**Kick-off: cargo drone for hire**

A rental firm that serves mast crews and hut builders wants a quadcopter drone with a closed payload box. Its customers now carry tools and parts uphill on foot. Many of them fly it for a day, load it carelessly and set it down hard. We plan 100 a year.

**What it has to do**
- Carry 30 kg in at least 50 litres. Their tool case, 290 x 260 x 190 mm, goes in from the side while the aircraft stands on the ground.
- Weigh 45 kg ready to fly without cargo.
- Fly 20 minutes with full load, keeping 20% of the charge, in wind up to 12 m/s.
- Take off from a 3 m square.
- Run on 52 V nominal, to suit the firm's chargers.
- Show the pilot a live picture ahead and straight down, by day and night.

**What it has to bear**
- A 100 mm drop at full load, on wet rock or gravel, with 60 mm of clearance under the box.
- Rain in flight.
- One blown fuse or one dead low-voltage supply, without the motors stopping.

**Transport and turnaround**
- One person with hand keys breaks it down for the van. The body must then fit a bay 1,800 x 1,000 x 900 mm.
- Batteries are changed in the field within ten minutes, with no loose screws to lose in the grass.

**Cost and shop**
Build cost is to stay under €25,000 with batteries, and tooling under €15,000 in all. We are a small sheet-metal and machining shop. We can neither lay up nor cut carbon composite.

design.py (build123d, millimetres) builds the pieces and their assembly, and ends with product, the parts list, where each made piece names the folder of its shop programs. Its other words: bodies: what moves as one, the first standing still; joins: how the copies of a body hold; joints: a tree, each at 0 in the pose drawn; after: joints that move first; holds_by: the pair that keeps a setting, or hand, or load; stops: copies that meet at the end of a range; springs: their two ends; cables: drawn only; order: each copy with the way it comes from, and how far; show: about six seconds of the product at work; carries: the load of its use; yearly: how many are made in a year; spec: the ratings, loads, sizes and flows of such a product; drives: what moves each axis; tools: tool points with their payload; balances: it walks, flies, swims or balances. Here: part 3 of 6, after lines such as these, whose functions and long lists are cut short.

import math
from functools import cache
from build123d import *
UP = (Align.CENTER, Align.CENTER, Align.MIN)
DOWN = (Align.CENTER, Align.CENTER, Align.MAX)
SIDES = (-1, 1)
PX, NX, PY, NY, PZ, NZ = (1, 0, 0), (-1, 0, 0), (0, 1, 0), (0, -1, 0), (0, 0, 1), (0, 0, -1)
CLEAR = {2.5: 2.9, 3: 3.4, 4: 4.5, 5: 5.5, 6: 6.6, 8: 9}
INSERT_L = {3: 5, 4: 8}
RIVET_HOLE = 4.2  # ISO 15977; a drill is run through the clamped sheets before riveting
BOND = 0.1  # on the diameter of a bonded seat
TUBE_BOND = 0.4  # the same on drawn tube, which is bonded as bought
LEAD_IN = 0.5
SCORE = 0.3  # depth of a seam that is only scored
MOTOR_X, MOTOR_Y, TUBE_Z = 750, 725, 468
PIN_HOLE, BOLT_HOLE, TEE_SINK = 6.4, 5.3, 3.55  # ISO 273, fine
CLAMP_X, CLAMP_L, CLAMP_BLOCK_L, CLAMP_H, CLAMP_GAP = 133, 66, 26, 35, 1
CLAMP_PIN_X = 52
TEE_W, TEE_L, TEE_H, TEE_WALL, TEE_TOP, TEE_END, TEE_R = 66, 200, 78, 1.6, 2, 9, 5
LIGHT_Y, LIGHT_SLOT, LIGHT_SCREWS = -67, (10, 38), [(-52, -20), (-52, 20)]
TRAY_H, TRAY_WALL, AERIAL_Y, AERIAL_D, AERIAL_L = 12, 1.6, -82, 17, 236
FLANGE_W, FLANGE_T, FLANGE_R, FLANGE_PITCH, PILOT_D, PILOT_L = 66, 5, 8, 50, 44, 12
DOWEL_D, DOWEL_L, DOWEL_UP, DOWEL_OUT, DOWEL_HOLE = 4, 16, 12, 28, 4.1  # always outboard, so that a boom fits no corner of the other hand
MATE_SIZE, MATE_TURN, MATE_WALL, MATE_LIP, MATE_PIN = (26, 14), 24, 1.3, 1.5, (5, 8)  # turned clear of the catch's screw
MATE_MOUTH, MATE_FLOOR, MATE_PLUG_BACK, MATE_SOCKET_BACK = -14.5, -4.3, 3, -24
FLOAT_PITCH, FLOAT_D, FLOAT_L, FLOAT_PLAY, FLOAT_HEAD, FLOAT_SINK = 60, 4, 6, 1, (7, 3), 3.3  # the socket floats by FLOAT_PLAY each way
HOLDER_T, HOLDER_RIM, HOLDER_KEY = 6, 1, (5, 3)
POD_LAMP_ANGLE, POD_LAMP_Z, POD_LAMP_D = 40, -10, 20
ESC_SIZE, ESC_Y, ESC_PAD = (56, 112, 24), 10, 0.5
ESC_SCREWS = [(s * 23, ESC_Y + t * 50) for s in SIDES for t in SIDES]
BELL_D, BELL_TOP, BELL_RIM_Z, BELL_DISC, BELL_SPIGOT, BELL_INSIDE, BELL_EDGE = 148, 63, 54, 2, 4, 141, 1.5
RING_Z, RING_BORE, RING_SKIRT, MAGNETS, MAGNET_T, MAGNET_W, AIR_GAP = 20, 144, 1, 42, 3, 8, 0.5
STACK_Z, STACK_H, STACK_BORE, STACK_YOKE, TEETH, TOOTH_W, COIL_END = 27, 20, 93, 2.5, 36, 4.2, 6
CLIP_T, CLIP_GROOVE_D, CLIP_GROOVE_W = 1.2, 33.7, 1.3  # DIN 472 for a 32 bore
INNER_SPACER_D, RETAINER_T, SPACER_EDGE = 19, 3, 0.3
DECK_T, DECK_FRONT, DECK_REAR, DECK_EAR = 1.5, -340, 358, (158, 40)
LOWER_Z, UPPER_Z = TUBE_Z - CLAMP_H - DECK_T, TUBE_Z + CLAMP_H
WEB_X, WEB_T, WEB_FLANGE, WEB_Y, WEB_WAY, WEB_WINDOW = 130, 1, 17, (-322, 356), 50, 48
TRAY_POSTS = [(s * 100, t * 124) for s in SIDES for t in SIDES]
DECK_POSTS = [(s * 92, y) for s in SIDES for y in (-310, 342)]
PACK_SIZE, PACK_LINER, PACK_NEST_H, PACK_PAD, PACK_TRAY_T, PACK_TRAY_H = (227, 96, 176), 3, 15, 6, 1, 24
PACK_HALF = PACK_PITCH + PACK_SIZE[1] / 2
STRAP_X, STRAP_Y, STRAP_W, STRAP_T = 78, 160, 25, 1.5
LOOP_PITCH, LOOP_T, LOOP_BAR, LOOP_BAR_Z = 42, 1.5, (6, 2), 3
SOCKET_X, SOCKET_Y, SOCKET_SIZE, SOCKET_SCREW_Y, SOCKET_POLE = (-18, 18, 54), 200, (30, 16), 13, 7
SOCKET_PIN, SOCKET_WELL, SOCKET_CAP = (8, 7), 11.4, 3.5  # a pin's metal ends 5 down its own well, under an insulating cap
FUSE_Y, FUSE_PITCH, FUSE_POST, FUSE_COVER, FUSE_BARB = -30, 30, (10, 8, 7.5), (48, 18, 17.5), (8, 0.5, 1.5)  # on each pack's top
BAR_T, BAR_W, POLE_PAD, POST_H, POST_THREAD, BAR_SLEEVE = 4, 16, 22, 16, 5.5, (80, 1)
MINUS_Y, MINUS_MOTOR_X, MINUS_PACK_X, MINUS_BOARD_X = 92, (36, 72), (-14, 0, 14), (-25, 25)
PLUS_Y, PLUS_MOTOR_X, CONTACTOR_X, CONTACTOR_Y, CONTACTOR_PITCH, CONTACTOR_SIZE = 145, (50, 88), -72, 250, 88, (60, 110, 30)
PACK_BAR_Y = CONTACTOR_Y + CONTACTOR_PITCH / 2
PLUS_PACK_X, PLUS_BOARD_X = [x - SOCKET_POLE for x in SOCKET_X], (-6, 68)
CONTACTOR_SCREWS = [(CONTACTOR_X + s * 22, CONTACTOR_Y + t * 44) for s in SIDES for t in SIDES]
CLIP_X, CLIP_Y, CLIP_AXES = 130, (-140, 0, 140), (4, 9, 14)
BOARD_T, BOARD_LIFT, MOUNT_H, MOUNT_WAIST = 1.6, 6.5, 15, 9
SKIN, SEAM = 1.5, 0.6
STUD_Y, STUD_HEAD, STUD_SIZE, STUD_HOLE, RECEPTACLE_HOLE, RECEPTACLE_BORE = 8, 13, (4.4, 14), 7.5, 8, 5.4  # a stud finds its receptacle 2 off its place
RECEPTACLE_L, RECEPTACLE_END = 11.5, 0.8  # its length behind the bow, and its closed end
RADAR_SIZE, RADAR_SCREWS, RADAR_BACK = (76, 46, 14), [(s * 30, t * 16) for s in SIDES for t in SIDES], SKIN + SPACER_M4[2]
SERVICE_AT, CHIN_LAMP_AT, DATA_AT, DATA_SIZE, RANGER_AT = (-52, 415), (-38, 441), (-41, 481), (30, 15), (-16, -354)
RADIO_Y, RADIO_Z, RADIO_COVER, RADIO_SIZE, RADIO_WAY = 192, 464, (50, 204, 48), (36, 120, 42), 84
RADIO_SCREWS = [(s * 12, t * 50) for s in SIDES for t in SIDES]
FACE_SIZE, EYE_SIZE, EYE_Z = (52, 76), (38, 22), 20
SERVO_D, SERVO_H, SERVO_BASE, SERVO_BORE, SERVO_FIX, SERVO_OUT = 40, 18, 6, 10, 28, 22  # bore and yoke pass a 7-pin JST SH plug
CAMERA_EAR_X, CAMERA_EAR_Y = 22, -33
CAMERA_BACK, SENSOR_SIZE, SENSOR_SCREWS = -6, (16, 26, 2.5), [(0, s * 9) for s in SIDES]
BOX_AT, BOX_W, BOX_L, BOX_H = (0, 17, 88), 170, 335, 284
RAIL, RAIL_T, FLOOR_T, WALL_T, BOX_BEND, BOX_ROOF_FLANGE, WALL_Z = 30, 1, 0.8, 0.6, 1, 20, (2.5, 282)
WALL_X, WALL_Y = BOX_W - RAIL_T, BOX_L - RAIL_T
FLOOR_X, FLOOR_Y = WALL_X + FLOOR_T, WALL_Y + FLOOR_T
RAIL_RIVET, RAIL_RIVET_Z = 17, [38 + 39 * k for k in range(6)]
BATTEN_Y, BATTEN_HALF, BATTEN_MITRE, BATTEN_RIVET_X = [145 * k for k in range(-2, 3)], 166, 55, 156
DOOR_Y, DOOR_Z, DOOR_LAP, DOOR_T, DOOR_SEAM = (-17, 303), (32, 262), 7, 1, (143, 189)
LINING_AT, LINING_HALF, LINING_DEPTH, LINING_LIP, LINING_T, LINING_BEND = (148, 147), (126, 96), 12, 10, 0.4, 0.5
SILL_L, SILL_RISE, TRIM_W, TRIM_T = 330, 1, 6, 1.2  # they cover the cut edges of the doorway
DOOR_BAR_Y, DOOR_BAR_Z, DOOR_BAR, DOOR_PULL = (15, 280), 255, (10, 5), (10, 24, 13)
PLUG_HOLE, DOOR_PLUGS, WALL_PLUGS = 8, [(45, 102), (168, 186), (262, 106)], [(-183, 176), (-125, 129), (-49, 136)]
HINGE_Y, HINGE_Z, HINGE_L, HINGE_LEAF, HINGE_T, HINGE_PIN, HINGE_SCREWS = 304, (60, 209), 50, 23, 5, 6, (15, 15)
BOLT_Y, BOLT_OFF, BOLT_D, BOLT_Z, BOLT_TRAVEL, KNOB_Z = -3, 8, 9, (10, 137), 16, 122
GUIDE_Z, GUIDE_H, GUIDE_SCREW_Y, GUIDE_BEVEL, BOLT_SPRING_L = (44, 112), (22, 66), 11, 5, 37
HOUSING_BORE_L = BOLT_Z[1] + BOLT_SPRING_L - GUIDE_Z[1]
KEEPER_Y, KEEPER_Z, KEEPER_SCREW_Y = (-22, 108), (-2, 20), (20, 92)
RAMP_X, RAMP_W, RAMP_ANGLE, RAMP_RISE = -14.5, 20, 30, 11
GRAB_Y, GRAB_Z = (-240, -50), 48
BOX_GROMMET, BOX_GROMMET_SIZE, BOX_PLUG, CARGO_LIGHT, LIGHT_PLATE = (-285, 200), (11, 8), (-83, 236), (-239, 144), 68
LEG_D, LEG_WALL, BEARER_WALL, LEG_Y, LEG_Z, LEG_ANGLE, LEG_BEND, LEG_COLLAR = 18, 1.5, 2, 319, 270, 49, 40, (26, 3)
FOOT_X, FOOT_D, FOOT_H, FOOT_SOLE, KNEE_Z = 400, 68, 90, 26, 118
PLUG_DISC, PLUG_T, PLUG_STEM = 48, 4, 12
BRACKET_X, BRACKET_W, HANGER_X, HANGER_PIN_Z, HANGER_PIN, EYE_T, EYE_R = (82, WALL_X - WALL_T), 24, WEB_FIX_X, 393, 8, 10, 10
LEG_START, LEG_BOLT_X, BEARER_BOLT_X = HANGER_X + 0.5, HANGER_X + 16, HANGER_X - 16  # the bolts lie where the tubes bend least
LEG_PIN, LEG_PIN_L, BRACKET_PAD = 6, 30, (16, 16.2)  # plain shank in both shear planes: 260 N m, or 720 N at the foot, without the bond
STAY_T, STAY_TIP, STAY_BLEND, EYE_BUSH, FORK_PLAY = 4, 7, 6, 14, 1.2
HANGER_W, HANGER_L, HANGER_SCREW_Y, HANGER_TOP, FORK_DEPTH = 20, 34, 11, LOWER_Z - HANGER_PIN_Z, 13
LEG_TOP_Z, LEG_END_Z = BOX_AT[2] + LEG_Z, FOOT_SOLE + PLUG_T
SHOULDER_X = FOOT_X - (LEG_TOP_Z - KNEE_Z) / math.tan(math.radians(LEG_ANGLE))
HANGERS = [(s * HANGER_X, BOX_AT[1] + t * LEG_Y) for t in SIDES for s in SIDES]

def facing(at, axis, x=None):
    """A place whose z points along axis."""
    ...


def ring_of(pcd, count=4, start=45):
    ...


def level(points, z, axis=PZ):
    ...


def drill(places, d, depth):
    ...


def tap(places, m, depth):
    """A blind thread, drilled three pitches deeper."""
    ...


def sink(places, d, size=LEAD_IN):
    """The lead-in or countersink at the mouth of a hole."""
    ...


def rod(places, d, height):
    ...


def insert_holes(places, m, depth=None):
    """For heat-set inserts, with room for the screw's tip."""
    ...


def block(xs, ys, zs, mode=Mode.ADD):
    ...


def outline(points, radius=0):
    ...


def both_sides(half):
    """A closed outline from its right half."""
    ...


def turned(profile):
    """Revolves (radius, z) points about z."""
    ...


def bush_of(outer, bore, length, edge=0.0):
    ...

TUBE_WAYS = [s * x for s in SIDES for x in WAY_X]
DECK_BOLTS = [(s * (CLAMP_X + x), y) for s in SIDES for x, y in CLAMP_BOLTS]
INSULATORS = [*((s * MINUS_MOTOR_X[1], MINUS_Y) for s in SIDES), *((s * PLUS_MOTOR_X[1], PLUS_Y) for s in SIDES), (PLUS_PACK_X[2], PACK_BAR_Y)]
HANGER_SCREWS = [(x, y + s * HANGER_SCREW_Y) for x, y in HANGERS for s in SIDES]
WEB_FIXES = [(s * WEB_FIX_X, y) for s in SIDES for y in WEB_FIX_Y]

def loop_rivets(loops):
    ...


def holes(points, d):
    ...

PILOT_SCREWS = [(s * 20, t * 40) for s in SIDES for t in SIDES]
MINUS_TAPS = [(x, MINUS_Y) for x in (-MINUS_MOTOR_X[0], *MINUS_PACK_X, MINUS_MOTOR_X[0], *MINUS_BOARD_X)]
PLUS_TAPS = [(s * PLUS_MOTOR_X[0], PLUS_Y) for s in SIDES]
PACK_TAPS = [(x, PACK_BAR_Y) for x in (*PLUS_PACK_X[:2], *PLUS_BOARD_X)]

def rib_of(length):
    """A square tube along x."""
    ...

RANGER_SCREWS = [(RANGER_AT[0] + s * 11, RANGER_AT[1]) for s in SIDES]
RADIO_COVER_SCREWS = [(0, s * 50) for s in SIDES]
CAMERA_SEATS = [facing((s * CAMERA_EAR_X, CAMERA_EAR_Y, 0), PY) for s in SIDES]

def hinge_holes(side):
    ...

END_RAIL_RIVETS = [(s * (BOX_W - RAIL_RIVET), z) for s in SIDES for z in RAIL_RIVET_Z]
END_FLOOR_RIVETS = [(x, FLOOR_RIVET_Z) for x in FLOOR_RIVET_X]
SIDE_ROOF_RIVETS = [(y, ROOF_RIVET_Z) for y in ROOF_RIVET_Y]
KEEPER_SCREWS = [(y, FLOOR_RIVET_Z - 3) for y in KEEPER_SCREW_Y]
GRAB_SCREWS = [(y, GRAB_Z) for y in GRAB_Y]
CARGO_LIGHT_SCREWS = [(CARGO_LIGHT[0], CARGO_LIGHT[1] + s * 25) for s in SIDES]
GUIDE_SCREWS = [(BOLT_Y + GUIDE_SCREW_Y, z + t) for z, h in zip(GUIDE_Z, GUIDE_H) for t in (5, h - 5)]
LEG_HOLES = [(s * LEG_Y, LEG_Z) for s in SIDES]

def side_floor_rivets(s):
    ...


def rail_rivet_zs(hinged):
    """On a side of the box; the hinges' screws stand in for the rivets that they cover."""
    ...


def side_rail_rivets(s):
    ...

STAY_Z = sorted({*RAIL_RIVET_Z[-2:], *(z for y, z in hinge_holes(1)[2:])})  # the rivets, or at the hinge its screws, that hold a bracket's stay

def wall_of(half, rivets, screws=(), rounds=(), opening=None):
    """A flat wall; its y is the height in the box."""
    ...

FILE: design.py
@cache
def make_rear_wall():
    return wall_of(WALL_X - WALL_T - 0.2, END_RAIL_RIVETS + END_FLOOR_RIVETS)


@cache
def make_plain_wall():
    return wall_of(WALL_Y - 0.2, side_rail_rivets(1) + side_floor_rivets(1) + SIDE_ROOF_RIVETS, rounds=[(LEG_HOLES, LEG_D + 0.5)])


SILL_TOP = DOOR_Z[0] + DOOR_LAP + SILL_RISE


def doorway(grow=0.0):
    (near, far), (low, high), lap = DOOR_Y, DOOR_Z, DOOR_LAP - grow
    return outline([(near + lap, low + lap), (far - lap, low + lap), (far - lap, high - lap), (near + lap, high - lap)], 4 + grow)


@cache
def make_door_wall():
    with BuildSketch() as openings:
        add(doorway())
        with Locations(*[(y, 0) for y, z in KEEPER_SCREWS]):
            SlotCenterToCenter(2 * KEEPER_SCREWS[0][1], 9, rotation=90)  # clear of the keeper's screw heads
    return wall_of(WALL_Y - 0.2, side_rail_rivets(-1) + side_floor_rivets(-1) + SIDE_ROOF_RIVETS, hinge_holes(1) + GRAB_SCREWS,
                   [(LEG_HOLES, LEG_D + 0.5), ([BOX_GROMMET], BOX_GROMMET_SIZE[0]), (WALL_PLUGS, PLUG_HOLE), (CARGO_LIGHT_SCREWS, CLEAR[3])], openings.sketch)


@cache
def make_door_sill():
    """Bonded inside the door wall, a little above its cut edge: the cargo rides on its round corners."""
    return rib_of(SILL_L)


@cache
def make_door_trim():
    """Covers the doorway's other three edges from inside, and leaves the door's seat flat."""
    with BuildPart() as trim:
        extrude(Pos(0, 0, WALL_T) * doorway(TRIM_W), TRIM_T, dir=PZ)
        extrude(Pos(0, 0, BOND) * doorway(-BOND), WALL_T, dir=PZ)
        extrude(doorway(-TRIM_T), WALL_T + TRIM_T, dir=PZ, mode=Mode.SUBTRACT)
        fillet(trim.faces().sort_by(Axis.Z)[-1].inner_wires()[0].edges(), TRIM_T - 0.2)
        split(bisect_by=Plane.XZ.offset(-SILL_TOP - BOND), keep=Keep.BOTTOM)
    return trim.part


@cache
def make_light_plate():
    """Doubles the wall under the cargo light's screws."""
    with BuildPart() as plate:
        with BuildSketch():
            with Locations(CARGO_LIGHT):
                RectangleRounded(LIGHT_PLATE, LIGHT_PLATE, 5)
            holes(CARGO_LIGHT_SCREWS, CLEAR[3])
        extrude(amount=WALL_T)
    return plate.part


@cache
def make_door():
    (near, far), (low, high) = DOOR_Y, DOOR_Z
    with BuildPart() as door:
        with BuildSketch():
            add(outline([(near, low), (far, low), (far, high), (near, high)], 3))
            holes(hinge_holes(-1), CLEAR[4])
            holes(GUIDE_SCREWS, CLEAR[3])
            holes(DOOR_PLUGS, PLUG_HOLE)
        extrude(amount=DOOR_T)
        for plane, at in zip((Plane.XZ, Plane.YZ), DOOR_SEAM):
            extrude(plane * outline([(at - SCORE, 0), (at + SCORE, 0), (at, SCORE)]), BOX_L, both=True, mode=Mode.SUBTRACT)
    return door.part


@cache
def make_door_lining():
    """A pan whose lips are bonded to the door: the two make a closed box, which doesn't twist."""
    with BuildPart() as pan:
        Box(*(2 * (half - LINING_T - LINING_BEND) for half in LINING_HALF), LINING_T, align=UP)
        for plane, half, span in ((Plane.XZ, *LINING_HALF), (Plane.YZ, *reversed(LINING_HALF))):
            wall, low, high = half - LINING_T / 2, LINING_T / 2, LINING_DEPTH - LINING_T / 2
            with BuildSketch(plane):
                with BuildLine():
                    FilletPolyline((half - 3, low), (wall, low), (wall, high), (half + LINING_LIP, high), radius=LINING_BEND + LINING_T / 2)
                trace(line_width=LINING_T)
                mirror(about=Plane.YZ)
            extrude(amount=span - 2, both=True)
    return pan.part


@cache
def make_door_bar():
    """Bonded along the door's top edge; it sheds the rain, and its front end is the pull."""
    length = DOOR_BAR_Y[1] - DOOR_BAR_Y[0]
    with BuildPart() as bar:
        with Locations((length / 2, 0)):
            add(case_of((length, *DOOR_BAR), 4.5))
        with Locations((DOOR_PULL[0] / 2, 0)):
            add(case_of(DOOR_PULL, 4))
    return bar.part


def rail_holes(hand, hinged=False):
    """(place, diameter) of a corner rail's holes; its corner is the z axis, its legs run to +x and +y."""
    side = lambda u, z: facing((0, u, z), NX) if hand > 0 else facing((u, 0, z), NY)
    end = lambda u, z: facing((u, 0, z), NY) if hand > 0 else facing((0, u, z), NX)
    return [*((side(BOX_L - LEG_Y, z), RIVET_HOLE) for z in rail_rivet_zs(hinged)), *((end(RAIL_RIVET, z), RIVET_HOLE) for z in RAIL_RIVET_Z),
            (side(BOX_L - LEG_Y, LEG_Z), LEG_D + 0.5), *((side(BOX_L - y, z), CLEAR[4]) for y, z in hinge_holes(1) if hinged)]

def rail_of(hand, hinged=False):
    with BuildPart() as rail:
        extrude(outline([(0, 0), (RAIL, 0), (RAIL, RAIL_T), (RAIL_T, RAIL_T), (RAIL_T, RAIL), (0, RAIL)]), BOX_H, dir=PZ)
        for at, d in rail_holes(hand, hinged):
            drill([at], d, RAIL_T)
    return rail.part


@cache
def make_left_rail():
    return rail_of(1)


@cache
def make_right_rail():
    return rail_of(-1)


@cache
def make_hinge_rail():
    return rail_of(-1, True)


def guide_of(height, bore_depth):
    """On the door; its z is the bolt's axis, and the door lies at +x."""
    with BuildPart() as guide:
        extrude(outline([(-7, -8), (BOLT_OFF, -8), (BOLT_OFF, GUIDE_SCREW_Y + 5), (GUIDE_BEVEL - 7, GUIDE_SCREW_Y + 5), (-7, GUIDE_SCREW_Y + 5 - GUIDE_BEVEL)]), height, dir=PZ)
        drill(level([(0, 0)], 0, NZ), BOLT_D + 0.1, bore_depth)
        sink(level([(0, 0)], 0, NZ), BOLT_D + 0.1)
        tap([facing((BOLT_OFF, GUIDE_SCREW_Y, z), PX) for z in (5, height - 5)], 3, 6.5)
    return guide.part


@cache
def make_bolt_guide():
    return guide_of(GUIDE_H[0], GUIDE_H[0])


@cache
def make_bolt_housing():
    """The slot stops the knob at both ends of its travel."""
    with BuildPart() as housing:
        add(guide_of(GUIDE_H[1], HOUSING_BORE_L))
        with BuildSketch(Plane.YZ):
            with Locations((0, KNOB_Z + BOLT_TRAVEL / 2 - GUIDE_Z[1])):
                SlotOverall(BOLT_TRAVEL + 4.1, 4.2, rotation=90)
        extrude(amount=-7, mode=Mode.SUBTRACT)
    return housing.part


@cache
def make_door_bolt():
    length, r = BOLT_Z[1] - BOLT_Z[0], BOLT_D / 2
    with BuildPart() as bolt:
        turned([(0, 0), (r - 1, 0), (r, 1), (r, length - LEAD_IN), (r - LEAD_IN, length), (0, length)])
        drill([facing((-r, 0, KNOB_Z - BOLT_Z[0]), NX)], 3, BOLT_D)
    return bolt.part


BOLT_SPRING = {"wire": 0.7, "outer": 8.4, "active_coils": 16, "free_length": 52, "fitted_length": BOLT_SPRING_L}


@cache
def make_bolt_spring():
    return bush_of(BOLT_SPRING["outer"], BOLT_SPRING["outer"] - 2 * BOLT_SPRING["wire"], BOLT_SPRING_L)


@cache
def make_bolt_keeper():
    """Its back lies on x = 0. The bolt rides up the ramp as the door is pushed shut, and drops in."""
    (near, far), (low, high) = KEEPER_Y, KEEPER_Z
    toe = RAMP_X - RAMP_RISE / math.tan(math.radians(RAMP_ANGLE))
    with BuildPart() as keeper:
        plan = outline([(0, near), (toe, BOLT_Y - RAMP_W / 2), (toe, BOLT_Y + RAMP_W / 2), (-17, BOLT_Y + 30), (-11, BOLT_Y + 50), (-11, far - 8), (0, far)])
        extrude(Pos(0, 0, low) * plan, high - low, dir=PZ)
        side = outline([(0, low), (0, high), (RAMP_X, high), (toe, high - RAMP_RISE), (toe, high - RAMP_RISE - 3), (RAMP_X, low)])
        extrude(Plane.XZ * side, far, both=True, mode=Mode.INTERSECT)
        mouth = level([(FLOOR_X - BOX_W - BOLT_OFF, BOLT_Y)], high)
        drill(mouth, BOLT_D + 0.8, high - low)
        sink(mouth, BOLT_D + 0.8, 1)
        insert_holes([facing((0, y, z), PX) for y, z in KEEPER_SCREWS], 4, 9)
    return keeper.part


@cache
def make_grab_rail():
    """Its feet stand on z = 0."""
    span = GRAB_Y[1] - GRAB_Y[0]
    with BuildPart() as rail:
        with BuildSketch(Plane.XY.offset(9)):
            with Locations((span / 2, 0)):
                SlotCenterToCenter(span, 14)
        extrude(amount=6)
        fillet(rail.edges().group_by(Axis.Z)[-1], 2)
        for x, d in ((0, 32), (span, 18)):
            with Locations((x, 0)):
                Cone(d / 2, d / 2 - 1.5, 16, align=UP)
        insert_holes(level([(0, 0), (span, 0)], 0, NZ), 4)
    return rail.part


BRACKET_TOP = BOX_H - WALL_T - LEG_Z
EYE_Z_UP = HANGER_PIN_Z - LEG_TOP_Z
LEG_SEAT, LEG_PIN_HOLE = LEG_D + 2 * BOND, LEG_PIN + 0.1


@cache
def make_leg_bracket():
    """Leg and bearer are bonded and pinned in one bore along x; its eye stands up through the box's roof.
    Its stay reaches down the corner rail, and with the roof's bolts holds the leg frame fore and aft."""
    half, back = BRACKET_W / 2, BRACKET_X[1] - STAY_T
    with BuildPart() as bracket:
        with BuildSketch(Plane.XZ) as side:
            (near, far), (length, depth) = BRACKET_X, BRACKET_PAD
            pad = [(LEG_BOLT_X + x, -z) for x, z in ((-length, half), (-length / 2, depth), (length / 2, depth), (length, half))]
            add(outline([(near, BRACKET_TOP), (near, -half), *pad, (far, -half), (far, BRACKET_TOP)]))
            fillet(side.vertices().filter_by(lambda v: abs(abs(v.X - LEG_BOLT_X) - length) < 0.01), STAY_BLEND)
        extrude(amount=half, both=True)
        stay = outline(both_sides([(half, 0), (half, -half - STAY_BLEND - 2), (STAY_TIP, STAY_Z[0] - LEG_Z - STAY_TIP)]))
        extrude(Plane.YZ.offset(back) * stay, STAY_T, dir=PX)
        fillet(bracket.edges().filter_by(Axis.Y).sort_by_distance((back, 0, -half))[0], STAY_BLEND)
        drill([facing((BRACKET_X[1], 0, z - LEG_Z), PX) for z in STAY_Z], RIVET_HOLE, STAY_T)
        with BuildSketch(Plane.YZ.offset(HANGER_X)):
            Rectangle(2 * EYE_R, EYE_Z_UP, align=(Align.CENTER, Align.MIN))
            with Locations((0, EYE_Z_UP)):
                Circle(EYE_R)
                Circle(EYE_BUSH / 2, mode=Mode.SUBTRACT)
        extrude(amount=EYE_T / 2, both=True)
        mouths = [facing((BRACKET_X[1], 0, 0), PX), facing((BRACKET_X[0], 0, 0), NX)]
        drill(mouths[:1], LEG_SEAT, far - near)
        sink(mouths, LEG_SEAT)
        drill(level([(LEG_BOLT_X, 0)], BRACKET_TOP), LEG_PIN_HOLE, 2 * BRACKET_W)
        drill(level([(BEARER_BOLT_X, 0)], BRACKET_TOP), BOLT_HOLE, 2 * BRACKET_W)
    return bracket.part


@cache
def make_leg_collar():
    """Covers the leg's hole in the rail."""
    return bush_of(LEG_COLLAR[0], LEG_SEAT, LEG_COLLAR[1], SPACER_EDGE)


@cache
def make_hanger():
    """A fork under the lower deck; its origin is the pin's middle."""
    top = HANGER_TOP
    with BuildPart() as hanger:
        with BuildSketch(Plane.YZ):
            add(outline(both_sides([(11, 0), (11, 8), (HANGER_L / 2, 18), (HANGER_L / 2, top)])))
            Circle(11)
            holes([(0, 0)], HANGER_PIN + 0.05)
            holes([(0, top - 12)], 11)
        extrude(amount=HANGER_W / 2, both=True)
        block((-(EYE_T + FORK_PLAY) / 2, (EYE_T + FORK_PLAY) / 2), (-HANGER_L, HANGER_L), (-12, FORK_DEPTH), Mode.SUBTRACT)
        tap(level([(0, s * HANGER_SCREW_Y) for s in SIDES], top), 5, 12)
    return hanger.part


@cache
def make_leg():
    """From the middle of the box's width, at the floor."""
    with BuildPart() as leg:
        with BuildLine(Plane.XZ) as path:
            FilletPolyline((LEG_START, LEG_TOP_Z), (SHOULDER_X, LEG_TOP_Z), (FOOT_X, KNEE_Z), (FOOT_X, LEG_END_Z), radius=LEG_BEND)
        with BuildSketch(Plane.YZ.offset(LEG_START)):
            with Locations((0, LEG_TOP_Z)):
                Circle(LEG_D / 2)
                Circle(LEG_D / 2 - LEG_WALL, mode=Mode.SUBTRACT)
        sweep(path=path.line)
        drill([Pos(LEG_BOLT_X, 0, LEG_TOP_Z + LEG_D / 2)], LEG_PIN_HOLE, LEG_D)
    return leg.part


BEARER_HALF = LEG_START - 1


@cache
def make_bearer():
    with BuildPart() as bearer:
        with BuildSketch(Plane.YZ):
            Circle(LEG_D / 2)
            Circle(LEG_D / 2 - BEARER_WALL, mode=Mode.SUBTRACT)
        extrude(amount=BEARER_HALF, both=True)
        drill([Pos(s * BEARER_BOLT_X, 0, LEG_D / 2) for s in SIDES], BOLT_HOLE, LEG_D)
    return bearer.part


@cache
def make_tube_plug():
    """Moulded into the foot and bonded in the leg's end; its disc spreads the load over the foam sole."""
    disc, stem = PLUG_DISC / 2, LEG_D / 2 - LEG_WALL - TUBE_BOND / 2
    with BuildPart() as plug:
        turned([(0, 0), (disc - 1, 0), (disc, 1), (disc, 2), (LEG_D / 2 + 1, PLUG_T), (stem, PLUG_T), (stem, PLUG_T + PLUG_STEM - 1), (stem - 1, PLUG_T + PLUG_STEM), (0, PLUG_T + PLUG_STEM)])
    return plug.part


def foot_section(inset):
    r = FOOT_D / 2 - inset
    with BuildSketch() as section:
        add(outline(both_sides([(r - 2, inset), (r, FOOT_H / 2), (r - 2, FOOT_H - inset)])))
        fillet(section.vertices().filter_by(lambda v: abs(v.Y - FOOT_H / 2) > 1), 22 - inset)
    return section.sketch


@cache
def make_foot():
    with BuildPart() as foot:
        with BuildSketch(Plane.XZ):
            add(foot_section(0))
            split(bisect_by=Plane.YZ)
        revolve(axis=Axis.Z)
        with BuildSketch(Plane.YZ):
            add(foot_section(-1))
            add(foot_section(SCORE), mode=Mode.SUBTRACT)
        extrude(amount=SEAM, both=True, mode=Mode.SUBTRACT)
        with Locations((0, 0, FOOT_SOLE)):
            add(make_tube_plug(), mode=Mode.SUBTRACT)
        with Locations((0, 0, LEG_END_Z)):
            Cone(LEG_D / 2, LEG_D / 2 + 0.6, FOOT_H - LEG_END_Z, align=UP, mode=Mode.SUBTRACT)
    return foot.part


# ---------------------------------------------------------------- standard parts

CAP_HEAD = {2.5: (4.5, 2), 3: (5.5, 2.5), 4: (7, 3), 5: (8.5, 4), 6: (10, 5), 8: (13, 6)}  # diameter, key
BUTTON_HEAD = {2.5: (4.7, 1.4, 1.5), 3: (5.7, 1.65, 2), 4: (7.6, 2.2, 2.5), 5: (9.5, 2.75, 3)}  # diameter, height, key
LOCK_NUT = {4: (7, 3.2, 5), 5: (8, 4.7, 6.2), 6: (10, 5.2, 7)}  # across flats, hexagon, height


def hexagon(af, z, height, mode=Mode.ADD):
    with BuildSketch(Plane.XY.offset(z)) as shape:
        RegularPolygon(af / 2, 6, major_radius=False)
    extrude(shape.sketch, height, mode=mode)


def shank(m, length):
    return [(0, -length), (0.38 * m, -length), (m / 2, 0.12 * m - length)]


@cache
def cap_screw(m, length):
    """ISO 4762"""
    d, key = CAP_HEAD[m]
    with BuildPart() as screw:
        turned([*shank(m, length), (m / 2, 0), (d / 2, 0), (d / 2, 0.9 * m), (0.45 * d, m), (0, m)])
        hexagon(key, 0.45 * m, m, Mode.SUBTRACT)
    return screw.part


@cache
def button_screw(m, length):
    """ISO 7380"""
    d, h, key = BUTTON_HEAD[m]
    with BuildPart() as screw:
        with BuildSketch(Plane.XZ):
            with BuildLine():
                Polyline((0.22 * d, h), (0, h), *shank(m, length), (m / 2, 0), (d / 2, 0), (d / 2, 0.15 * h))
                RadiusArc((0.22 * d, h), (d / 2, 0.15 * h), 0.6 * d)
            make_face()
        revolve(axis=Axis.Z)
        hexagon(key, 0.4 * h, h, Mode.SUBTRACT)
    return screw.part


@cache
def sunk_screw(length):
    """ISO 10642, M6"""
    with BuildPart() as screw:
        turned([*shank(6, length), (3, -3.72), (6.72, 0), (0, 0)])
        hexagon(4, -2.6, 3, Mode.SUBTRACT)
    return screw.part


@cache
def shoulder_screw(d, length, m, thread, head, height):
    """ISO 7379"""
    with BuildPart() as screw:
        turned([*shank(m, thread), (m / 2, 0), (d / 2, 0), (d / 2, length), (head / 2, length), (head / 2, length + height - 0.4), (head / 2 - 0.4, length + height), (0, length + height)])
        hexagon(d / 2, length + 0.4 * height, height, Mode.SUBTRACT)
    return screw.part


@cache
def lock_nut(m):
    """ISO 10511"""
    af, body, height = LOCK_NUT[m]
    with BuildPart() as nut:
        hexagon(af, 0, body)
        Cylinder(0.46 * af, height, align=UP)
        Cylinder(m / 2, height, align=UP, mode=Mode.SUBTRACT)
    return nut.part


@cache
def thin_nut(m, af, height):
    with BuildPart() as nut:
        hexagon(af, 0, height)
        Cylinder(m / 2, height, align=UP, mode=Mode.SUBTRACT)
    return nut.part


@cache
def plain_ring(outer, bore, length):
    return bush_of(outer, bore, length)


@cache
def heat_insert(m):
    with BuildPart() as insert:
        Cylinder((m + 1) / 2, INSERT_L[m], align=DOWN)
        Cylinder(m / 2, INSERT_L[m], align=DOWN, mode=Mode.SUBTRACT)
    return insert.part


@cache
def clinch_nut(m, hole, outer, height=2):
    with BuildPart() as nut:
        turned([(m / 2, -0.9), (hole / 2, -0.9), (hole / 2, 0), (outer / 2, 0), (outer / 2, height), (m / 2, height)])
    return nut.part


@cache
def make_dowel():
    """ISO 2338"""
    with BuildPart() as dowel:
        Cylinder(DOWEL_D / 2, DOWEL_L, align=UP)
        chamfer(dowel.edges().filter_by(GeomType.CIRCLE), 0.4)
    return dowel.part


@cache
def blind_rivet(grip):
    """4 mm, dome head, as set."""
    with BuildPart() as rivet:
        turned([(0, 0.5), (1.2, 0.5), (1.2, 1.7), (2.8, 1.4), (4.2, 0.6), (4.2, 0), (2, 0), (2, -grip), (2.9, -grip), (2.9, -grip - 2), (1.8, -grip - 4), (0, -grip - 4)])
    return rivet.part


@cache
def grommet(hole, bore, panel, lip=2.2):
    r = hole / 2
    with BuildPart() as ring:
        turned([(bore / 2, 1.5), (r + 1.5, 1.5), (r + 2.2, 0), (r, 0), (r, -panel), (r + lip, -panel), (r + lip - 0.7, -panel - 1.5), (bore / 2, -panel - 1.5)])
    return ring.part


@cache
def make_circlip():
    """DIN 472, sprung into its groove."""
    r = CLIP_GROOVE_D / 2
    with BuildPart() as clip:
        with BuildSketch():
            Circle(r)
            with Locations((0, -0.5)):
                Circle(r - 2.7, mode=Mode.SUBTRACT)
            with Locations((-5, 3.4 - r), (5, 3.4 - r)):
                Circle(2.4)
                Circle(1, mode=Mode.SUBTRACT)
            Rectangle(5, 2 * r, align=(Align.CENTER, Align.MAX), mode=Mode.SUBTRACT)
        extrude(amount=CLIP_T)
    return clip.part


@cache
def rubber_mount(waist=15):
    """15 x 15, an M4 stud below and an M4 thread above."""
    with BuildPart() as mount:
        turned([*shank(4, 10), (2, 0), (7.5, 0), (7.5, 1), (waist / 2, 3), (waist / 2, MOUNT_H - 3), (7.5, MOUNT_H - 1), (7.5, MOUNT_H), (2, MOUNT_H), (2, MOUNT_H - 4), (0, MOUNT_H - 4)])
    return mount.part


@cache
def make_lashing_loop():
    """A footman loop; its bar lies along x."""
    width, thick = LOOP_BAR
    inner, top = STRAP_W / 2 + 1, LOOP_BAR_Z + thick / 2
    with BuildPart() as loop:
        extrude(Plane.XZ * outline(both_sides([(LOOP_PITCH / 2, 0), (LOOP_PITCH / 2, LOOP_T), (inner + thick, LOOP_T), (inner + thick, top)])), width / 2, both=True)
        block((-inner, inner), (-width, width), (0, top - thick), Mode.SUBTRACT)
        rod(level(loop_rivets([(0, 0)]), 0), 10, LOOP_T)
        drill(level(loop_rivets([(0, 0)]), LOOP_T), RIVET_HOLE, LOOP_T)
    return loop.part


@cache
def make_hatch_stud():
    r, length, head = STUD_SIZE[0] / 2, STUD_SIZE[1], STUD_HEAD / 2
    with BuildPart() as stud:
        turned([(0, -length), (1, -length), (r, 2 - length), (r, 0), (head, 0), (head, 0.6), (head - 2, 1.8), (0, 1.8)])
        block((-0.5, 0.5), (-head, head), (0.8, 2), Mode.SUBTRACT)
    return stud.part


@cache
def make_hatch_receptacle():
    """Its catch floats in the bore, behind a lead-in. It stands in the gutter, so its far end is closed."""
    knurl, bore = (RECEPTACLE_HOLE + 0.1) / 2, RECEPTACLE_BORE / 2  # bites into the bow's reamed hole
    depth = RECEPTACLE_L - RECEPTACLE_END
    with BuildPart() as receptacle:
        turned([(bore, 0), (bore + 0.9, -0.9), (knurl, -0.9), (knurl, 0), (5, 0), (5, 1.5), (3.5, 1.5), (3.5, RECEPTACLE_L), (0, RECEPTACLE_L), (0, depth), (bore, depth)])
    return receptacle.part


@cache
def make_roof_stud():
    with BuildPart() as stud:
        turned([*shank(4, 7), (2, 0), (6, 0), (6, 2), (3.5, 3), (3.5, 9), (5, 10), (5, 13), (4, 14), (0, 14)])
        hexagon(3, 11, 3, Mode.SUBTRACT)
    return stud.part


def hinge_leaf(side, knuckles):
    """Its back lies on z = 0, the pin along y."""
    pitch = HINGE_L / 3
    with BuildPart() as leaf:
        with BuildSketch():
            with Locations((side * (HINGE_LEAF + HINGE_PIN + 0.5) / 2, 0)):
                RectangleRounded(HINGE_LEAF - HINGE_PIN - 0.5, HINGE_L, 3)
        extrude(amount=HINGE_T)
        for k in knuckles:
            near, far = (k - 1.5) * pitch + 0.1 * (k > 0), (k - 0.5) * pitch - 0.1 * (k < 2)
            rod([facing((0, near, HINGE_PIN), PY)], 2 * HINGE_PIN - 1, far - near)
            block((0, side * (HINGE_PIN + 4)), (near, far), (1, HINGE_T))
        drill(level([(side * HINGE_SCREWS[0], t * HINGE_SCREWS[1]) for t in SIDES], HINGE_T), 4, HINGE_T)
        with Locations(facing((0, 0, HINGE_PIN), PY)):
            Cylinder(2.5, HINGE_L) if side < 0 else Cylinder(2.54, HINGE_L, mode=Mode.SUBTRACT)
    return leaf.part


@cache
def make_fixed_leaf():
    return hinge_leaf(-1, (0, 2))


@cache
def make_moving_leaf():
    return hinge_leaf(1, (1,))


# ---------------------------------------------------------------- bought units

STACK_R = RING_BORE / 2 - MAGNET_T - AIR_GAP
COIL_R = (STACK_BORE / 2 + STACK_YOKE + 1, STACK_R - 2.5)


@cache
def make_stator_stack():
    with BuildPart() as stack:
        with BuildSketch(Plane.XY.offset(STACK_Z)):
            Circle(STACK_R)
            Circle(STACK_R - 2, mode=Mode.SUBTRACT)
            with PolarLocations(STACK_R, TEETH, 180 / TEETH):
                Rectangle(6, 2.5, mode=Mode.SUBTRACT)
            with PolarLocations(0, TEETH // 2, 0, 180):
                Rectangle(2 * STACK_R - 2, TOOTH_W)
            Circle(STACK_BORE / 2 + STACK_YOKE)
            Circle(STACK_BORE / 2, mode=Mode.SUBTRACT)
        extrude(amount=STACK_H)
    return stack.part


@cache
def make_stator_winding():
    with BuildPart() as coil:
        with BuildSketch(Plane.YZ.offset(COIL_R[0])):
            with Locations((0, STACK_Z + STACK_H / 2)):
                RectangleRounded(TOOTH_W + 4, STACK_H + 2 * COIL_END, 3.5)
                Rectangle(TOOTH_W, STACK_H, mode=Mode.SUBTRACT)
        extrude(amount=COIL_R[1] - COIL_R[0])
    with BuildPart() as winding:
        with PolarLocations(0, TEETH):
            add(coil.part)
        with Locations((0, 0, STACK_Z + STACK_H + 2)):
            add(bush_of(2 * COIL_R[0] + 2, 2 * COIL_R[0] - 2, 3))  # the phase rings
    return winding.part


@cache
def make_magnet_ring():
    with BuildPart() as ring:
        with Locations((0, 0, RING_Z)):
            add(bush_of(BELL_D, RING_BORE, BELL_RIM_Z - RING_Z))
            Cylinder(BELL_D / 2 - RING_SKIRT, STACK_Z - 2 - RING_Z, align=UP, mode=Mode.SUBTRACT)
        with BuildSketch(Plane.XY.offset(STACK_Z - 1)):
            with PolarLocations((RING_BORE - MAGNET_T) / 2, MAGNETS):
                Rectangle(MAGNET_T + 0.01, MAGNET_W)
        extrude(amount=STACK_H + 2)
    return ring.part


def case_of(size, radius, threads=(), m=3, depth=6):
    """A unit's housing on z = 0, with threads in its underside."""
    with BuildPart() as case:
        with BuildSketch():
            RectangleRounded(size[0], size[1], radius)
        extrude(amount=size[2])
        chamfer(case.edges().group_by(Axis.Z)[-1], radius / 3)
        if threads:
            drill(level(threads, 0, NZ), m, depth)
    return case.part


@cache
def make_motor_controller():
    with BuildPart() as unit:
        with Locations((0, ESC_Y)):
            add(case_of(ESC_SIZE, 4))
        drill(level(ESC_SCREWS, 0, NZ), 3, 8)
        with Locations(*[(x, ESC_Y - 6, ESC_SIZE[2]) for x in range(-21, 22, 7)]):
            Box(3.5, 40, 4, align=DOWN, mode=Mode.SUBTRACT)
    return unit.part


@cache
def make_thermal_pad():
    with BuildPart() as pad:
        with BuildSketch():
            with Locations((0, ESC_Y)):
                RectangleRounded(ESC_SIZE[0], ESC_SIZE[1], 4)
            holes(ESC_SCREWS, 4)
        extrude(amount=ESC_PAD)
    return pad.part


@cache
def make_pod_lamp():
    r = POD_LAMP_D / 2 - 0.05
    with BuildPart() as lamp:
        with BuildSketch(Plane.XZ):
            with BuildLine():
                Polyline((0, 5), (0, -10), (r, -10), (r, 0), (16, 0))
                RadiusArc((0, 5), (16, 0), 30)
            make_face()
        revolve(axis=Axis.Z)
    return lamp.part


@cache
def make_position_light():
    """Its lens fills the slot in the T-fitting."""
    x = TEE_W / 2 - TEE_WALL
    with BuildPart() as light:
        block((x - 7, x), (LIGHT_Y - 8, LIGHT_SCREWS[0][0] + 4), (-24, 24))
        with BuildSketch(Plane.YZ.offset(x)):
            with Locations((LIGHT_Y, 0)):
                SlotOverall(LIGHT_SLOT[1] - 0.4, LIGHT_SLOT[0] - 0.4, rotation=90)
        extrude(amount=TEE_WALL)
        drill([facing((x, y, z), PX) for y, z in LIGHT_SCREWS], 3, 7)
    return light.part


@cache
def make_aerial():
    r = AERIAL_D / 2
    with BuildPart() as aerial:
        turned([(0, -AERIAL_L), (r - 3, -AERIAL_L), (r - 1.5, 2 - AERIAL_L), (r, -12), (r, 0), (4, 0), (4, 9), (0, 9)])
    return aerial.part


@cache
def make_gnss_antenna():
    with BuildPart() as antenna:
        turned([(0, -10), (6, -10), (6, 0), (22, 0), (22, 3), (16, 5), (16, 65), (14, 67), (0, 67)])
    return antenna.part


FUSE_POSTS = [(s * FUSE_PITCH / 2, FUSE_Y) for s in SIDES]
FUSE_SEAT = PACK_SIZE[2] + FUSE_POST[1]


def fuse_catch(play, profile):
    """At the inside of a fuse cover's end; the profile is in barb depths and barb heights."""
    width, depth, height = FUSE_BARB
    with BuildPart() as catch:
        extrude(Plane.XZ * outline([(FUSE_COVER[0] / 2 - 1 + play + u * depth, v * height) for u, v in profile]), width / 2, both=True)
    return catch.part


@cache
def make_pack():
    """Its fuse lies on top, in the plus lead, where a hand reaches it whenever the hatch is off."""
    with BuildPart() as pack:
        Box(*PACK_SIZE, align=UP)
        fillet(pack.edges(), 4)
        top = PACK_SIZE[2]
        handle = outline(both_sides([(43, top + 11), (53, top), (56, top), (44, top + 13)]))
        extrude(Plane.XZ * handle, 11, both=True)
        rod(level(FUSE_POSTS, top), *FUSE_POST[:2])
        with Locations(*[facing((0, FUSE_Y, top), PZ, way) for way in (PX, NX)]):
            add(fuse_catch(-0.1, [(-2, 0), (-1, 0), (-1, 1), (0, 1), (0, 1.3), (-1, 1.8), (-2, 1.8)]))
        drill(level(FUSE_POSTS, FUSE_SEAT), 5, FUSE_POST[2])
    return pack.part


@cache
def make_fuse_cover():
    with BuildPart() as cover:
        add(case_of(FUSE_COVER, 3))
        add(case_of((FUSE_COVER[0] - 2, FUSE_COVER[1] - 2, FUSE_COVER[2] - 1), 2), mode=Mode.SUBTRACT)
        with PolarLocations(0, 2):
            add(fuse_catch(0, [(0, 0), (0, 1), (-1, 1), (-1, 0.8)]))
    return cover.part


PACK_Z = UPPER_Z + DECK_T + PACK_TRAY_T + PACK_PAD
PACK_TOP = PACK_Z + PACK_SIZE[2]


def strap_of(span, band, buckle):
    """Its ends go under the bars of two lashing loops and are doubled back; band is its right half in side view, buckle where the cam buckle stands."""
    with BuildPart() as strap:
        with BuildSketch(Plane.YZ):
            add(outline(both_sides(band)))
            with Locations(*[(s * span, LOOP_BAR_Z) for s in SIDES]):
                RectangleRounded(LOOP_BAR[0] + 2 * STRAP_T, LOOP_BAR[1] + 2 * STRAP_T, STRAP_T)
                Rectangle(*LOOP_BAR, mode=Mode.SUBTRACT)
        extrude(amount=STRAP_W / 2, both=True)
        with Locations((0, *buckle)):
            Box(STRAP_W + 6, 40, 9, align=UP)
    return strap.part


@cache
def make_pack_strap():
    """Over the three packs; both its loops lie open under the hatch."""
    top, low = PACK_TOP - UPPER_Z - DECK_T, LOOP_BAR_Z + 2
    return strap_of(STRAP_Y, [(PACK_HALF, top), (STRAP_Y, low), (STRAP_Y + STRAP_T, low), (PACK_HALF + STRAP_T, top + STRAP_T)], (0, top))


@cache
def make_cargo_strap():
    """Goes lengthwise over the load and holds it in the middle of the box; drawn lying on the empty floor."""
    span = BATTEN_Y[-1]
    return strap_of(span, [(span - 12, 0), (span - 4, 1.5), (span - 4, 1.5 + STRAP_T), (span - 12, STRAP_T)], (span - 45, 0))


SOCKET_PINS = [(s * SOCKET_POLE, 0) for s in SIDES]
SOCKET_FLOOR, SOCKET_RIM = 2, 14


@cache
def make_pack_socket():
    """Its flange lies under z = 0. The other packs make it live, so each pin has a narrow well of its own; the plus well has a keyway."""
    w, d = SOCKET_SIZE
    with BuildPart() as socket:
        block((-w / 2, w / 2), (-SOCKET_SCREW_Y - 4, SOCKET_SCREW_Y + 4), (-6, 0))
        with BuildSketch(Plane.XY.offset(-8)):
            RectangleRounded(w, d, 3)
        extrude(amount=8 + SOCKET_RIM)
        drill(level([(0, s * SOCKET_SCREW_Y) for s in SIDES], 0), 3, 6)
        drill(level(SOCKET_PINS, SOCKET_RIM), SOCKET_WELL, SOCKET_RIM - SOCKET_FLOOR)
        sink(level(SOCKET_PINS, SOCKET_RIM), SOCKET_WELL)
        block((-SOCKET_POLE - 1.1, 1.1 - SOCKET_POLE), (0, SOCKET_WELL / 2 + 1.2), (SOCKET_FLOOR, SOCKET_RIM), Mode.SUBTRACT)
        rod(level(SOCKET_PINS, SOCKET_FLOOR), *SOCKET_PIN)
    return socket.part


@cache
def make_contact_cap():
    r = SOCKET_PIN[0] / 2
    with BuildPart() as cap:
        turned([(0, 0), (r, 0), (r, SOCKET_CAP - 1), (r - 1, SOCKET_CAP), (0, SOCKET_CAP)])
    return cap.part


@cache
def make_pack_plug():
    """Its contacts lie deep in two insulating tubes."""
    nose = SOCKET_FLOOR + 0.5
    with BuildPart() as plug:
        with Locations((0, 0, SOCKET_RIM)):
            add(case_of((*SOCKET_SIZE, 24), 3))
        rod(level(SOCKET_PINS, nose), SOCKET_WELL - 0.2, SOCKET_RIM - nose)
        block((-SOCKET_POLE - 1, 1 - SOCKET_POLE), (0, SOCKET_WELL / 2 + 1), (nose, SOCKET_RIM))
        drill(level(SOCKET_PINS, nose, NZ), SOCKET_PIN[0], 11)
    return plug.part


MATE_POLES, MATE_NOSE = [(-5.5, 0), (2, 0)], MATE_FLOOR - 0.2
FLOAT_Z, FLOAT_POSTS = -FLOAT_SINK - FLOAT_L, ring_of(FLOAT_PITCH, 2, 0)


def mate_section(grow, z):
    with BuildSketch(Plane.XY.offset(z)) as section:
        RectangleRounded(MATE_SIZE[0] + 2 * grow, MATE_SIZE[1] + 2 * grow, 3 + grow)
    return section.sketch


@cache
def make_boom_socket():
    """The live half, with hollow contacts in its nose. Its ears pass behind the coupling's pilot; z = 0 is the flange's face."""
    front = MATE_MOUTH - 0.5
    with BuildPart() as socket:
        extrude(mate_section(0, MATE_SOCKET_BACK), front - MATE_SOCKET_BACK)
        with BuildSketch(Plane.XY.offset(front)):
            SlotCenterToCenter(FLOAT_PITCH, 9)
        extrude(amount=-3)
        extrude(mate_section(-MATE_WALL - 0.1, front), MATE_NOSE - front)
        chamfer(socket.edges().group_by(Axis.Z)[-1], 1)
        rod(level(FLOAT_POSTS, front), 8, FLOAT_Z - front)
        drill(level(FLOAT_POSTS, FLOAT_Z), 3, FLOAT_Z - front + 3)
        drill(level(MATE_POLES, MATE_NOSE), MATE_PIN[0], MATE_PIN[1] + 1)
    return socket.part


@cache
def make_boom_plug():
    """Its shroud draws the floating socket into line before the pins meet; its lip bears on the holder."""
    with BuildPart() as plug:
        extrude(mate_section(0, MATE_MOUTH), MATE_PLUG_BACK - MATE_MOUTH)
        extrude(mate_section(MATE_LIP, MATE_MOUTH), -PILOT_L - HOLDER_RIM - MATE_MOUTH)
        extrude(mate_section(-MATE_WALL, MATE_MOUTH), MATE_FLOOR - MATE_MOUTH, mode=Mode.SUBTRACT)
        chamfer(plug.faces().sort_by(Axis.Z)[0].inner_wires()[0].edges(), 0.8)
        rod(level(MATE_POLES, MATE_FLOOR, NZ), MATE_PIN[0], MATE_PIN[1] + MATE_FLOOR - MATE_NOSE)
    return plug.part


@cache
def make_bar_sleeve():
    """Shrunk on the motor bar where the packs' minus leads cross it."""
    length, wall = BAR_SLEEVE
    with BuildPart() as sleeve:
        with BuildSketch(Plane.YZ):
            RectangleRounded(BAR_W + 2 * wall, BAR_T + 2 * wall, wall)
            Rectangle(BAR_W, BAR_T, mode=Mode.SUBTRACT)
        extrude(amount=length / 2, both=True)
    return sleeve.part


@cache
def make_insulator():
    with BuildPart() as post:
        hexagon(14, 0, POST_H)
        drill([Pos(0, 0, POST_H), facing((0, 0, 0), NZ)], 5, POST_THREAD)
    return post.part


@cache
def make_cable_clip():
    """Three cables run along y."""
    with BuildPart() as clip:
        block((-6, 6), (-8, 8), (0, 1.5))
        rod([facing((0, -4, z), PY) for z in CLIP_AXES], 7, 8)
        drill([facing((0, 4, z), PY) for z in CLIP_AXES], 4.1, 8)
    return clip.part


LUG_T, LUG, SMALL_LUG, TAP_FUSE = 1.2, (26, 9), (17, 4), (34, 9)  # lengths and barrels


@cache
def lug_of(length, barrel):
    """Its barrel points to +y."""
    with BuildPart() as lug:
        with BuildSketch():
            Circle(5)
            Rectangle(barrel - 1, 12, align=(Align.CENTER, Align.MIN))
            Circle(2.65, mode=Mode.SUBTRACT)
        extrude(amount=LUG_T)
        rod([facing((0, 9, barrel / 2 + 0.1), PY)], barrel, length - 9)
    return lug.part


@cache
def make_fuse():
    with BuildPart() as fuse:
        with BuildSketch():
            SlotCenterToCenter(FUSE_PITCH, 12, rotation=90)
            holes([(0, s * FUSE_PITCH / 2) for s in SIDES], 5.4)
        extrude(amount=LUG_T)
        block((-6, 6), (-6.5, 6.5), (-2, 7))
    return fuse.part


CONTACTOR_FEET = [(x - CONTACTOR_X, y - CONTACTOR_Y) for x, y in CONTACTOR_SCREWS]
CONTACTOR_STUDS = [(0, s * CONTACTOR_PITCH / 2) for s in SIDES]


@cache
def make_contactor():
    w, length, height = CONTACTOR_SIZE
    with BuildPart() as unit:
        add(case_of((w, length, POST_H - 2), 4, CONTACTOR_FEET, 4, 8))
        add(case_of((w, CONTACTOR_PITCH - POLE_PAD - 4, height), 4))
        rod(level(CONTACTOR_STUDS, POST_H - 3), POLE_PAD - 2, 3)
        drill(level(CONTACTOR_STUDS, POST_H), 8, 12)
    return unit.part


@cache
def make_flight_controller():
    with BuildPart() as unit:
        add(case_of((48, 94, 16), 4, PILOT_SCREWS))
        with Locations((0, 0, 16)):
            add(case_of((38, 38, 22), 4))
    return unit.part


@cache
def make_radio():
    with BuildPart() as unit:
        add(case_of(RADIO_SIZE, 3, RADIO_SCREWS, 3, 8))
        drill(level(RADIO_COVER_SCREWS, RADIO_SIZE[2]), 3, 8)
    return unit.part


@cache
def make_radar():
    return case_of(RADAR_SIZE, 4, RADAR_SCREWS, 3, 8)

@cache
def make_rangefinder():
    with BuildPart() as unit:
        add(case_of((30, 18, 16), 2, [(x - RANGER_AT[0], 0) for x, y in RANGER_SCREWS], 3, 8))
        rod([facing((0, 0, 0), NZ)], 13, 1)
    return unit.part


@cache
def make_cargo_light():
    return case_of((18, 64, 9), 3, [(0, s * 25) for s in SIDES], 3, 7)


@cache
def make_data_socket():
    """Its bezel bears on the wall, at z = 0."""
    w, h = DATA_SIZE
    with BuildPart() as socket:
        add(case_of((w, h, 4), 1.5))
        Cylinder(6, 12, align=DOWN)
        Box(9, 3.4, 10, mode=Mode.SUBTRACT)
    return socket.part


@cache
def make_service_socket():
    """Its flange bears on the back of the wall, at z = 0. Its flat plug stays 12 mm clear of the gimbal."""
    with BuildPart() as socket:
        turned([(0, -7.5), (8, -7.5), (8, -2.5), (9.5, -2.5), (9.5, 0), (8, 0), (8, 11.5), (6.6, 11.5), (6.6, 8), (0, 8)])
        rod(level(ring_of(7.6), 8), 2, 0.5)
    return socket.part


@cache
def make_arming_switch():
    with BuildPart() as switch:
        turned([(0, -26), (7, -26), (7, -15), (8, -15), (8, 0), (9, 0), (9, 2), (8, 3), (6, 3), (6, 10), (5, 11), (0, 11)])
    return switch.part


@cache
def make_signal_lamp():
    with BuildPart() as lamp:
        turned([(0, -12), (4, -12), (4, 0), (5.5, 0), (5.5, 1.5), (3, 4), (0, 4.5)])
    return lamp.part


@cache
def make_servo_stator():
    """A gimbal motor's base, with its encoder."""
    with BuildPart() as stator:
        turned([(SERVO_BORE / 2, 0), (SERVO_D / 2, 0), (SERVO_D / 2, SERVO_BASE), (17, SERVO_BASE), (17, 12.5), (SERVO_BORE / 2, 12.5)])
        drill(level(ring_of(SERVO_FIX), 0, NZ), 2.5, 5)
    return stator.part


@cache
def make_servo_rotor():
    with BuildPart() as rotor:
        turned([(SERVO_BORE / 2, 12.6), (17.1, 12.6), (17.1, SERVO_BASE + 0.5), (SERVO_D / 2, SERVO_BASE + 0.5), (SERVO_D / 2, SERVO_H), (SERVO_BORE / 2, SERVO_H)])
        drill(level(ring_of(SERVO_OUT), SERVO_H), 2.5, 4.5)
    return rotor.part


@cache
def make_camera():
    """A daylight camera over a thermal one."""
    with BuildPart() as camera:
        block((-16, 16), (CAMERA_EAR_Y - 3, CAMERA_BACK), (-31, 31))
        fillet(camera.edges().filter_by(Axis.Y), 8)
        block((-CAMERA_EAR_X - 4, CAMERA_EAR_X + 4), (CAMERA_EAR_Y, CAMERA_EAR_Y + 2), (-5, 5))
        rod([facing((0, CAMERA_EAR_Y - 3, s * EYE_Z), NY) for s in SIDES], 17, 8)
        drill([at * Pos(0, 0, 2) for at in CAMERA_SEATS], CLEAR[3], 2)
        drill([facing((x, CAMERA_BACK, z), PY) for x, z in SENSOR_SCREWS], 2.5, 5)
    return camera.part


@cache
def make_camera_sensor():
    """On the camera's back: the gimbal holds these gyros still, whatever its plate does."""
    with BuildPart() as sensor:
        add(case_of(SENSOR_SIZE, 2))
        drill(level(SENSOR_SCREWS, SENSOR_SIZE[2]), CLEAR[2.5], SENSOR_SIZE[2])
    return sensor.part


# ---------------------------------------------------------------- where the copies stand

AT = {}


def stand(name, places):
    AT[name] = list(places)
    return AT[name]


def each(frames, places):
    """Every place in every frame."""
    return [frame * place for frame in frames for place in places]


def along(places, z):
    return [place * Pos(0, 0, z) for place in places]


def behind(places, depth):
    """On the far side of a wall of that depth, facing away."""
    return [place * Pos(0, 0, -depth) * Rot(180, 0, 0) for place in places]


HERE = [Location()]
WASHER_5, WASHER_6 = 1, 1.6

# chassis
lower_top, upper_top = LOWER_Z + DECK_T, UPPER_Z + DECK_T
stand("Lower deck", [Pos(0, 0, LOWER_Z)])
stand("Upper deck", [Pos(0, 0, UPPER_Z)])
stand("Standoff", level(TRAY_POSTS + DECK_POSTS, lower_top))
stand("Lower deck screw", level(TRAY_POSTS + DECK_POSTS, LOWER_Z, NZ))
stand("Upper deck screw", level(TRAY_POSTS, upper_top + PACK_TRAY_T) + level(DECK_POSTS, upper_top))
stand("Side web", [facing((s * WEB_X, 0, TUBE_Z), (-s, 0, 0), PY) for s in SIDES])
stand("Web rivet", level(WEB_FIXES, LOWER_Z, NZ))
stand("Web nut", level(WEB_FIXES, UPPER_Z - WEB_T, NZ))
stand("Web screw", level(WEB_FIXES, upper_top))
stand("Hanger", level(HANGERS, HANGER_PIN_Z))
stand("Hanger screw", level(HANGER_SCREWS, lower_top + WEB_T))
stand("Cross tube", [Pos(0, 0, TUBE_Z)])
stand("Way strip", level([(x, 0) for x in TUBE_WAYS], TUBE_Z))
stand("Slot strip", [facing((s * MOTOR_X, 0, TUBE_Z), (0, 0, s * t), (s, 0, 0)) for s in SIDES for t in SIDES])
stand("Root sleeve", [facing((s * CLAMP_X, 0, TUBE_Z), (s, 0, 0), PZ) for s in SIDES])
stand("Body clamp", [facing((s * CLAMP_X, 0, TUBE_Z), way, (s, 0, 0)) for way in (NZ, PZ) for s in SIDES])
stand("Clamp washer", level(DECK_BOLTS, upper_top) + level(DECK_BOLTS, LOWER_Z, NZ))
stand("Clamp bolt", level(DECK_BOLTS, upper_top + WASHER_5))
stand("Clamp nut", level(DECK_BOLTS, LOWER_Z - WASHER_5, NZ))
stand("Root bolt", level([(s * (CLAMP_X + CLAMP_PIN_X), 0) for s in SIDES], UPPER_Z))
stand("Root nut", behind(AT["Root bolt"], 2 * CLAMP_H))

# power
bar_z = lower_top + POST_H
bar_top = bar_z + BAR_T
stand("Bar insulator", level(INSULATORS, lower_top))
stand("Insulator screw", level(INSULATORS, LOWER_Z, NZ))
stand("Contactor", [Pos(CONTACTOR_X, CONTACTOR_Y, lower_top)])
stand("Contactor screw", level(CONTACTOR_SCREWS, LOWER_Z, NZ))
for bar in ("Minus bar", "Motor bar", "Pack bar"):
    stand(bar, [Pos(0, 0, bar_z)])
LUGS = [*((s * x, MINUS_Y, -1) for s in SIDES for x in MINUS_MOTOR_X), *((s * x, PLUS_Y, -1) for s in SIDES for x in PLUS_MOTOR_X),
        *((x, MINUS_Y, 1) for x in MINUS_PACK_X), *((x, PACK_BAR_Y, -1) for x in PLUS_PACK_X)]  # x, y, way
stand("Cable lug", [facing((x, y, bar_top), PZ, (way, 0, 0)) for x, y, way in LUGS])
stand("Small lug", level([(x, MINUS_Y) for x in MINUS_BOARD_X], bar_top))
stand("Tap fuse", [facing((x, PACK_BAR_Y, bar_top), PZ, NX) for x in PLUS_BOARD_X])
stand("Bar sleeve", [Pos(0, PLUS_Y, bar_z + BAR_T / 2)])
stand("Bar nut", level(MINUS_TAPS + PLUS_TAPS + PACK_TAPS, bar_z, NZ))
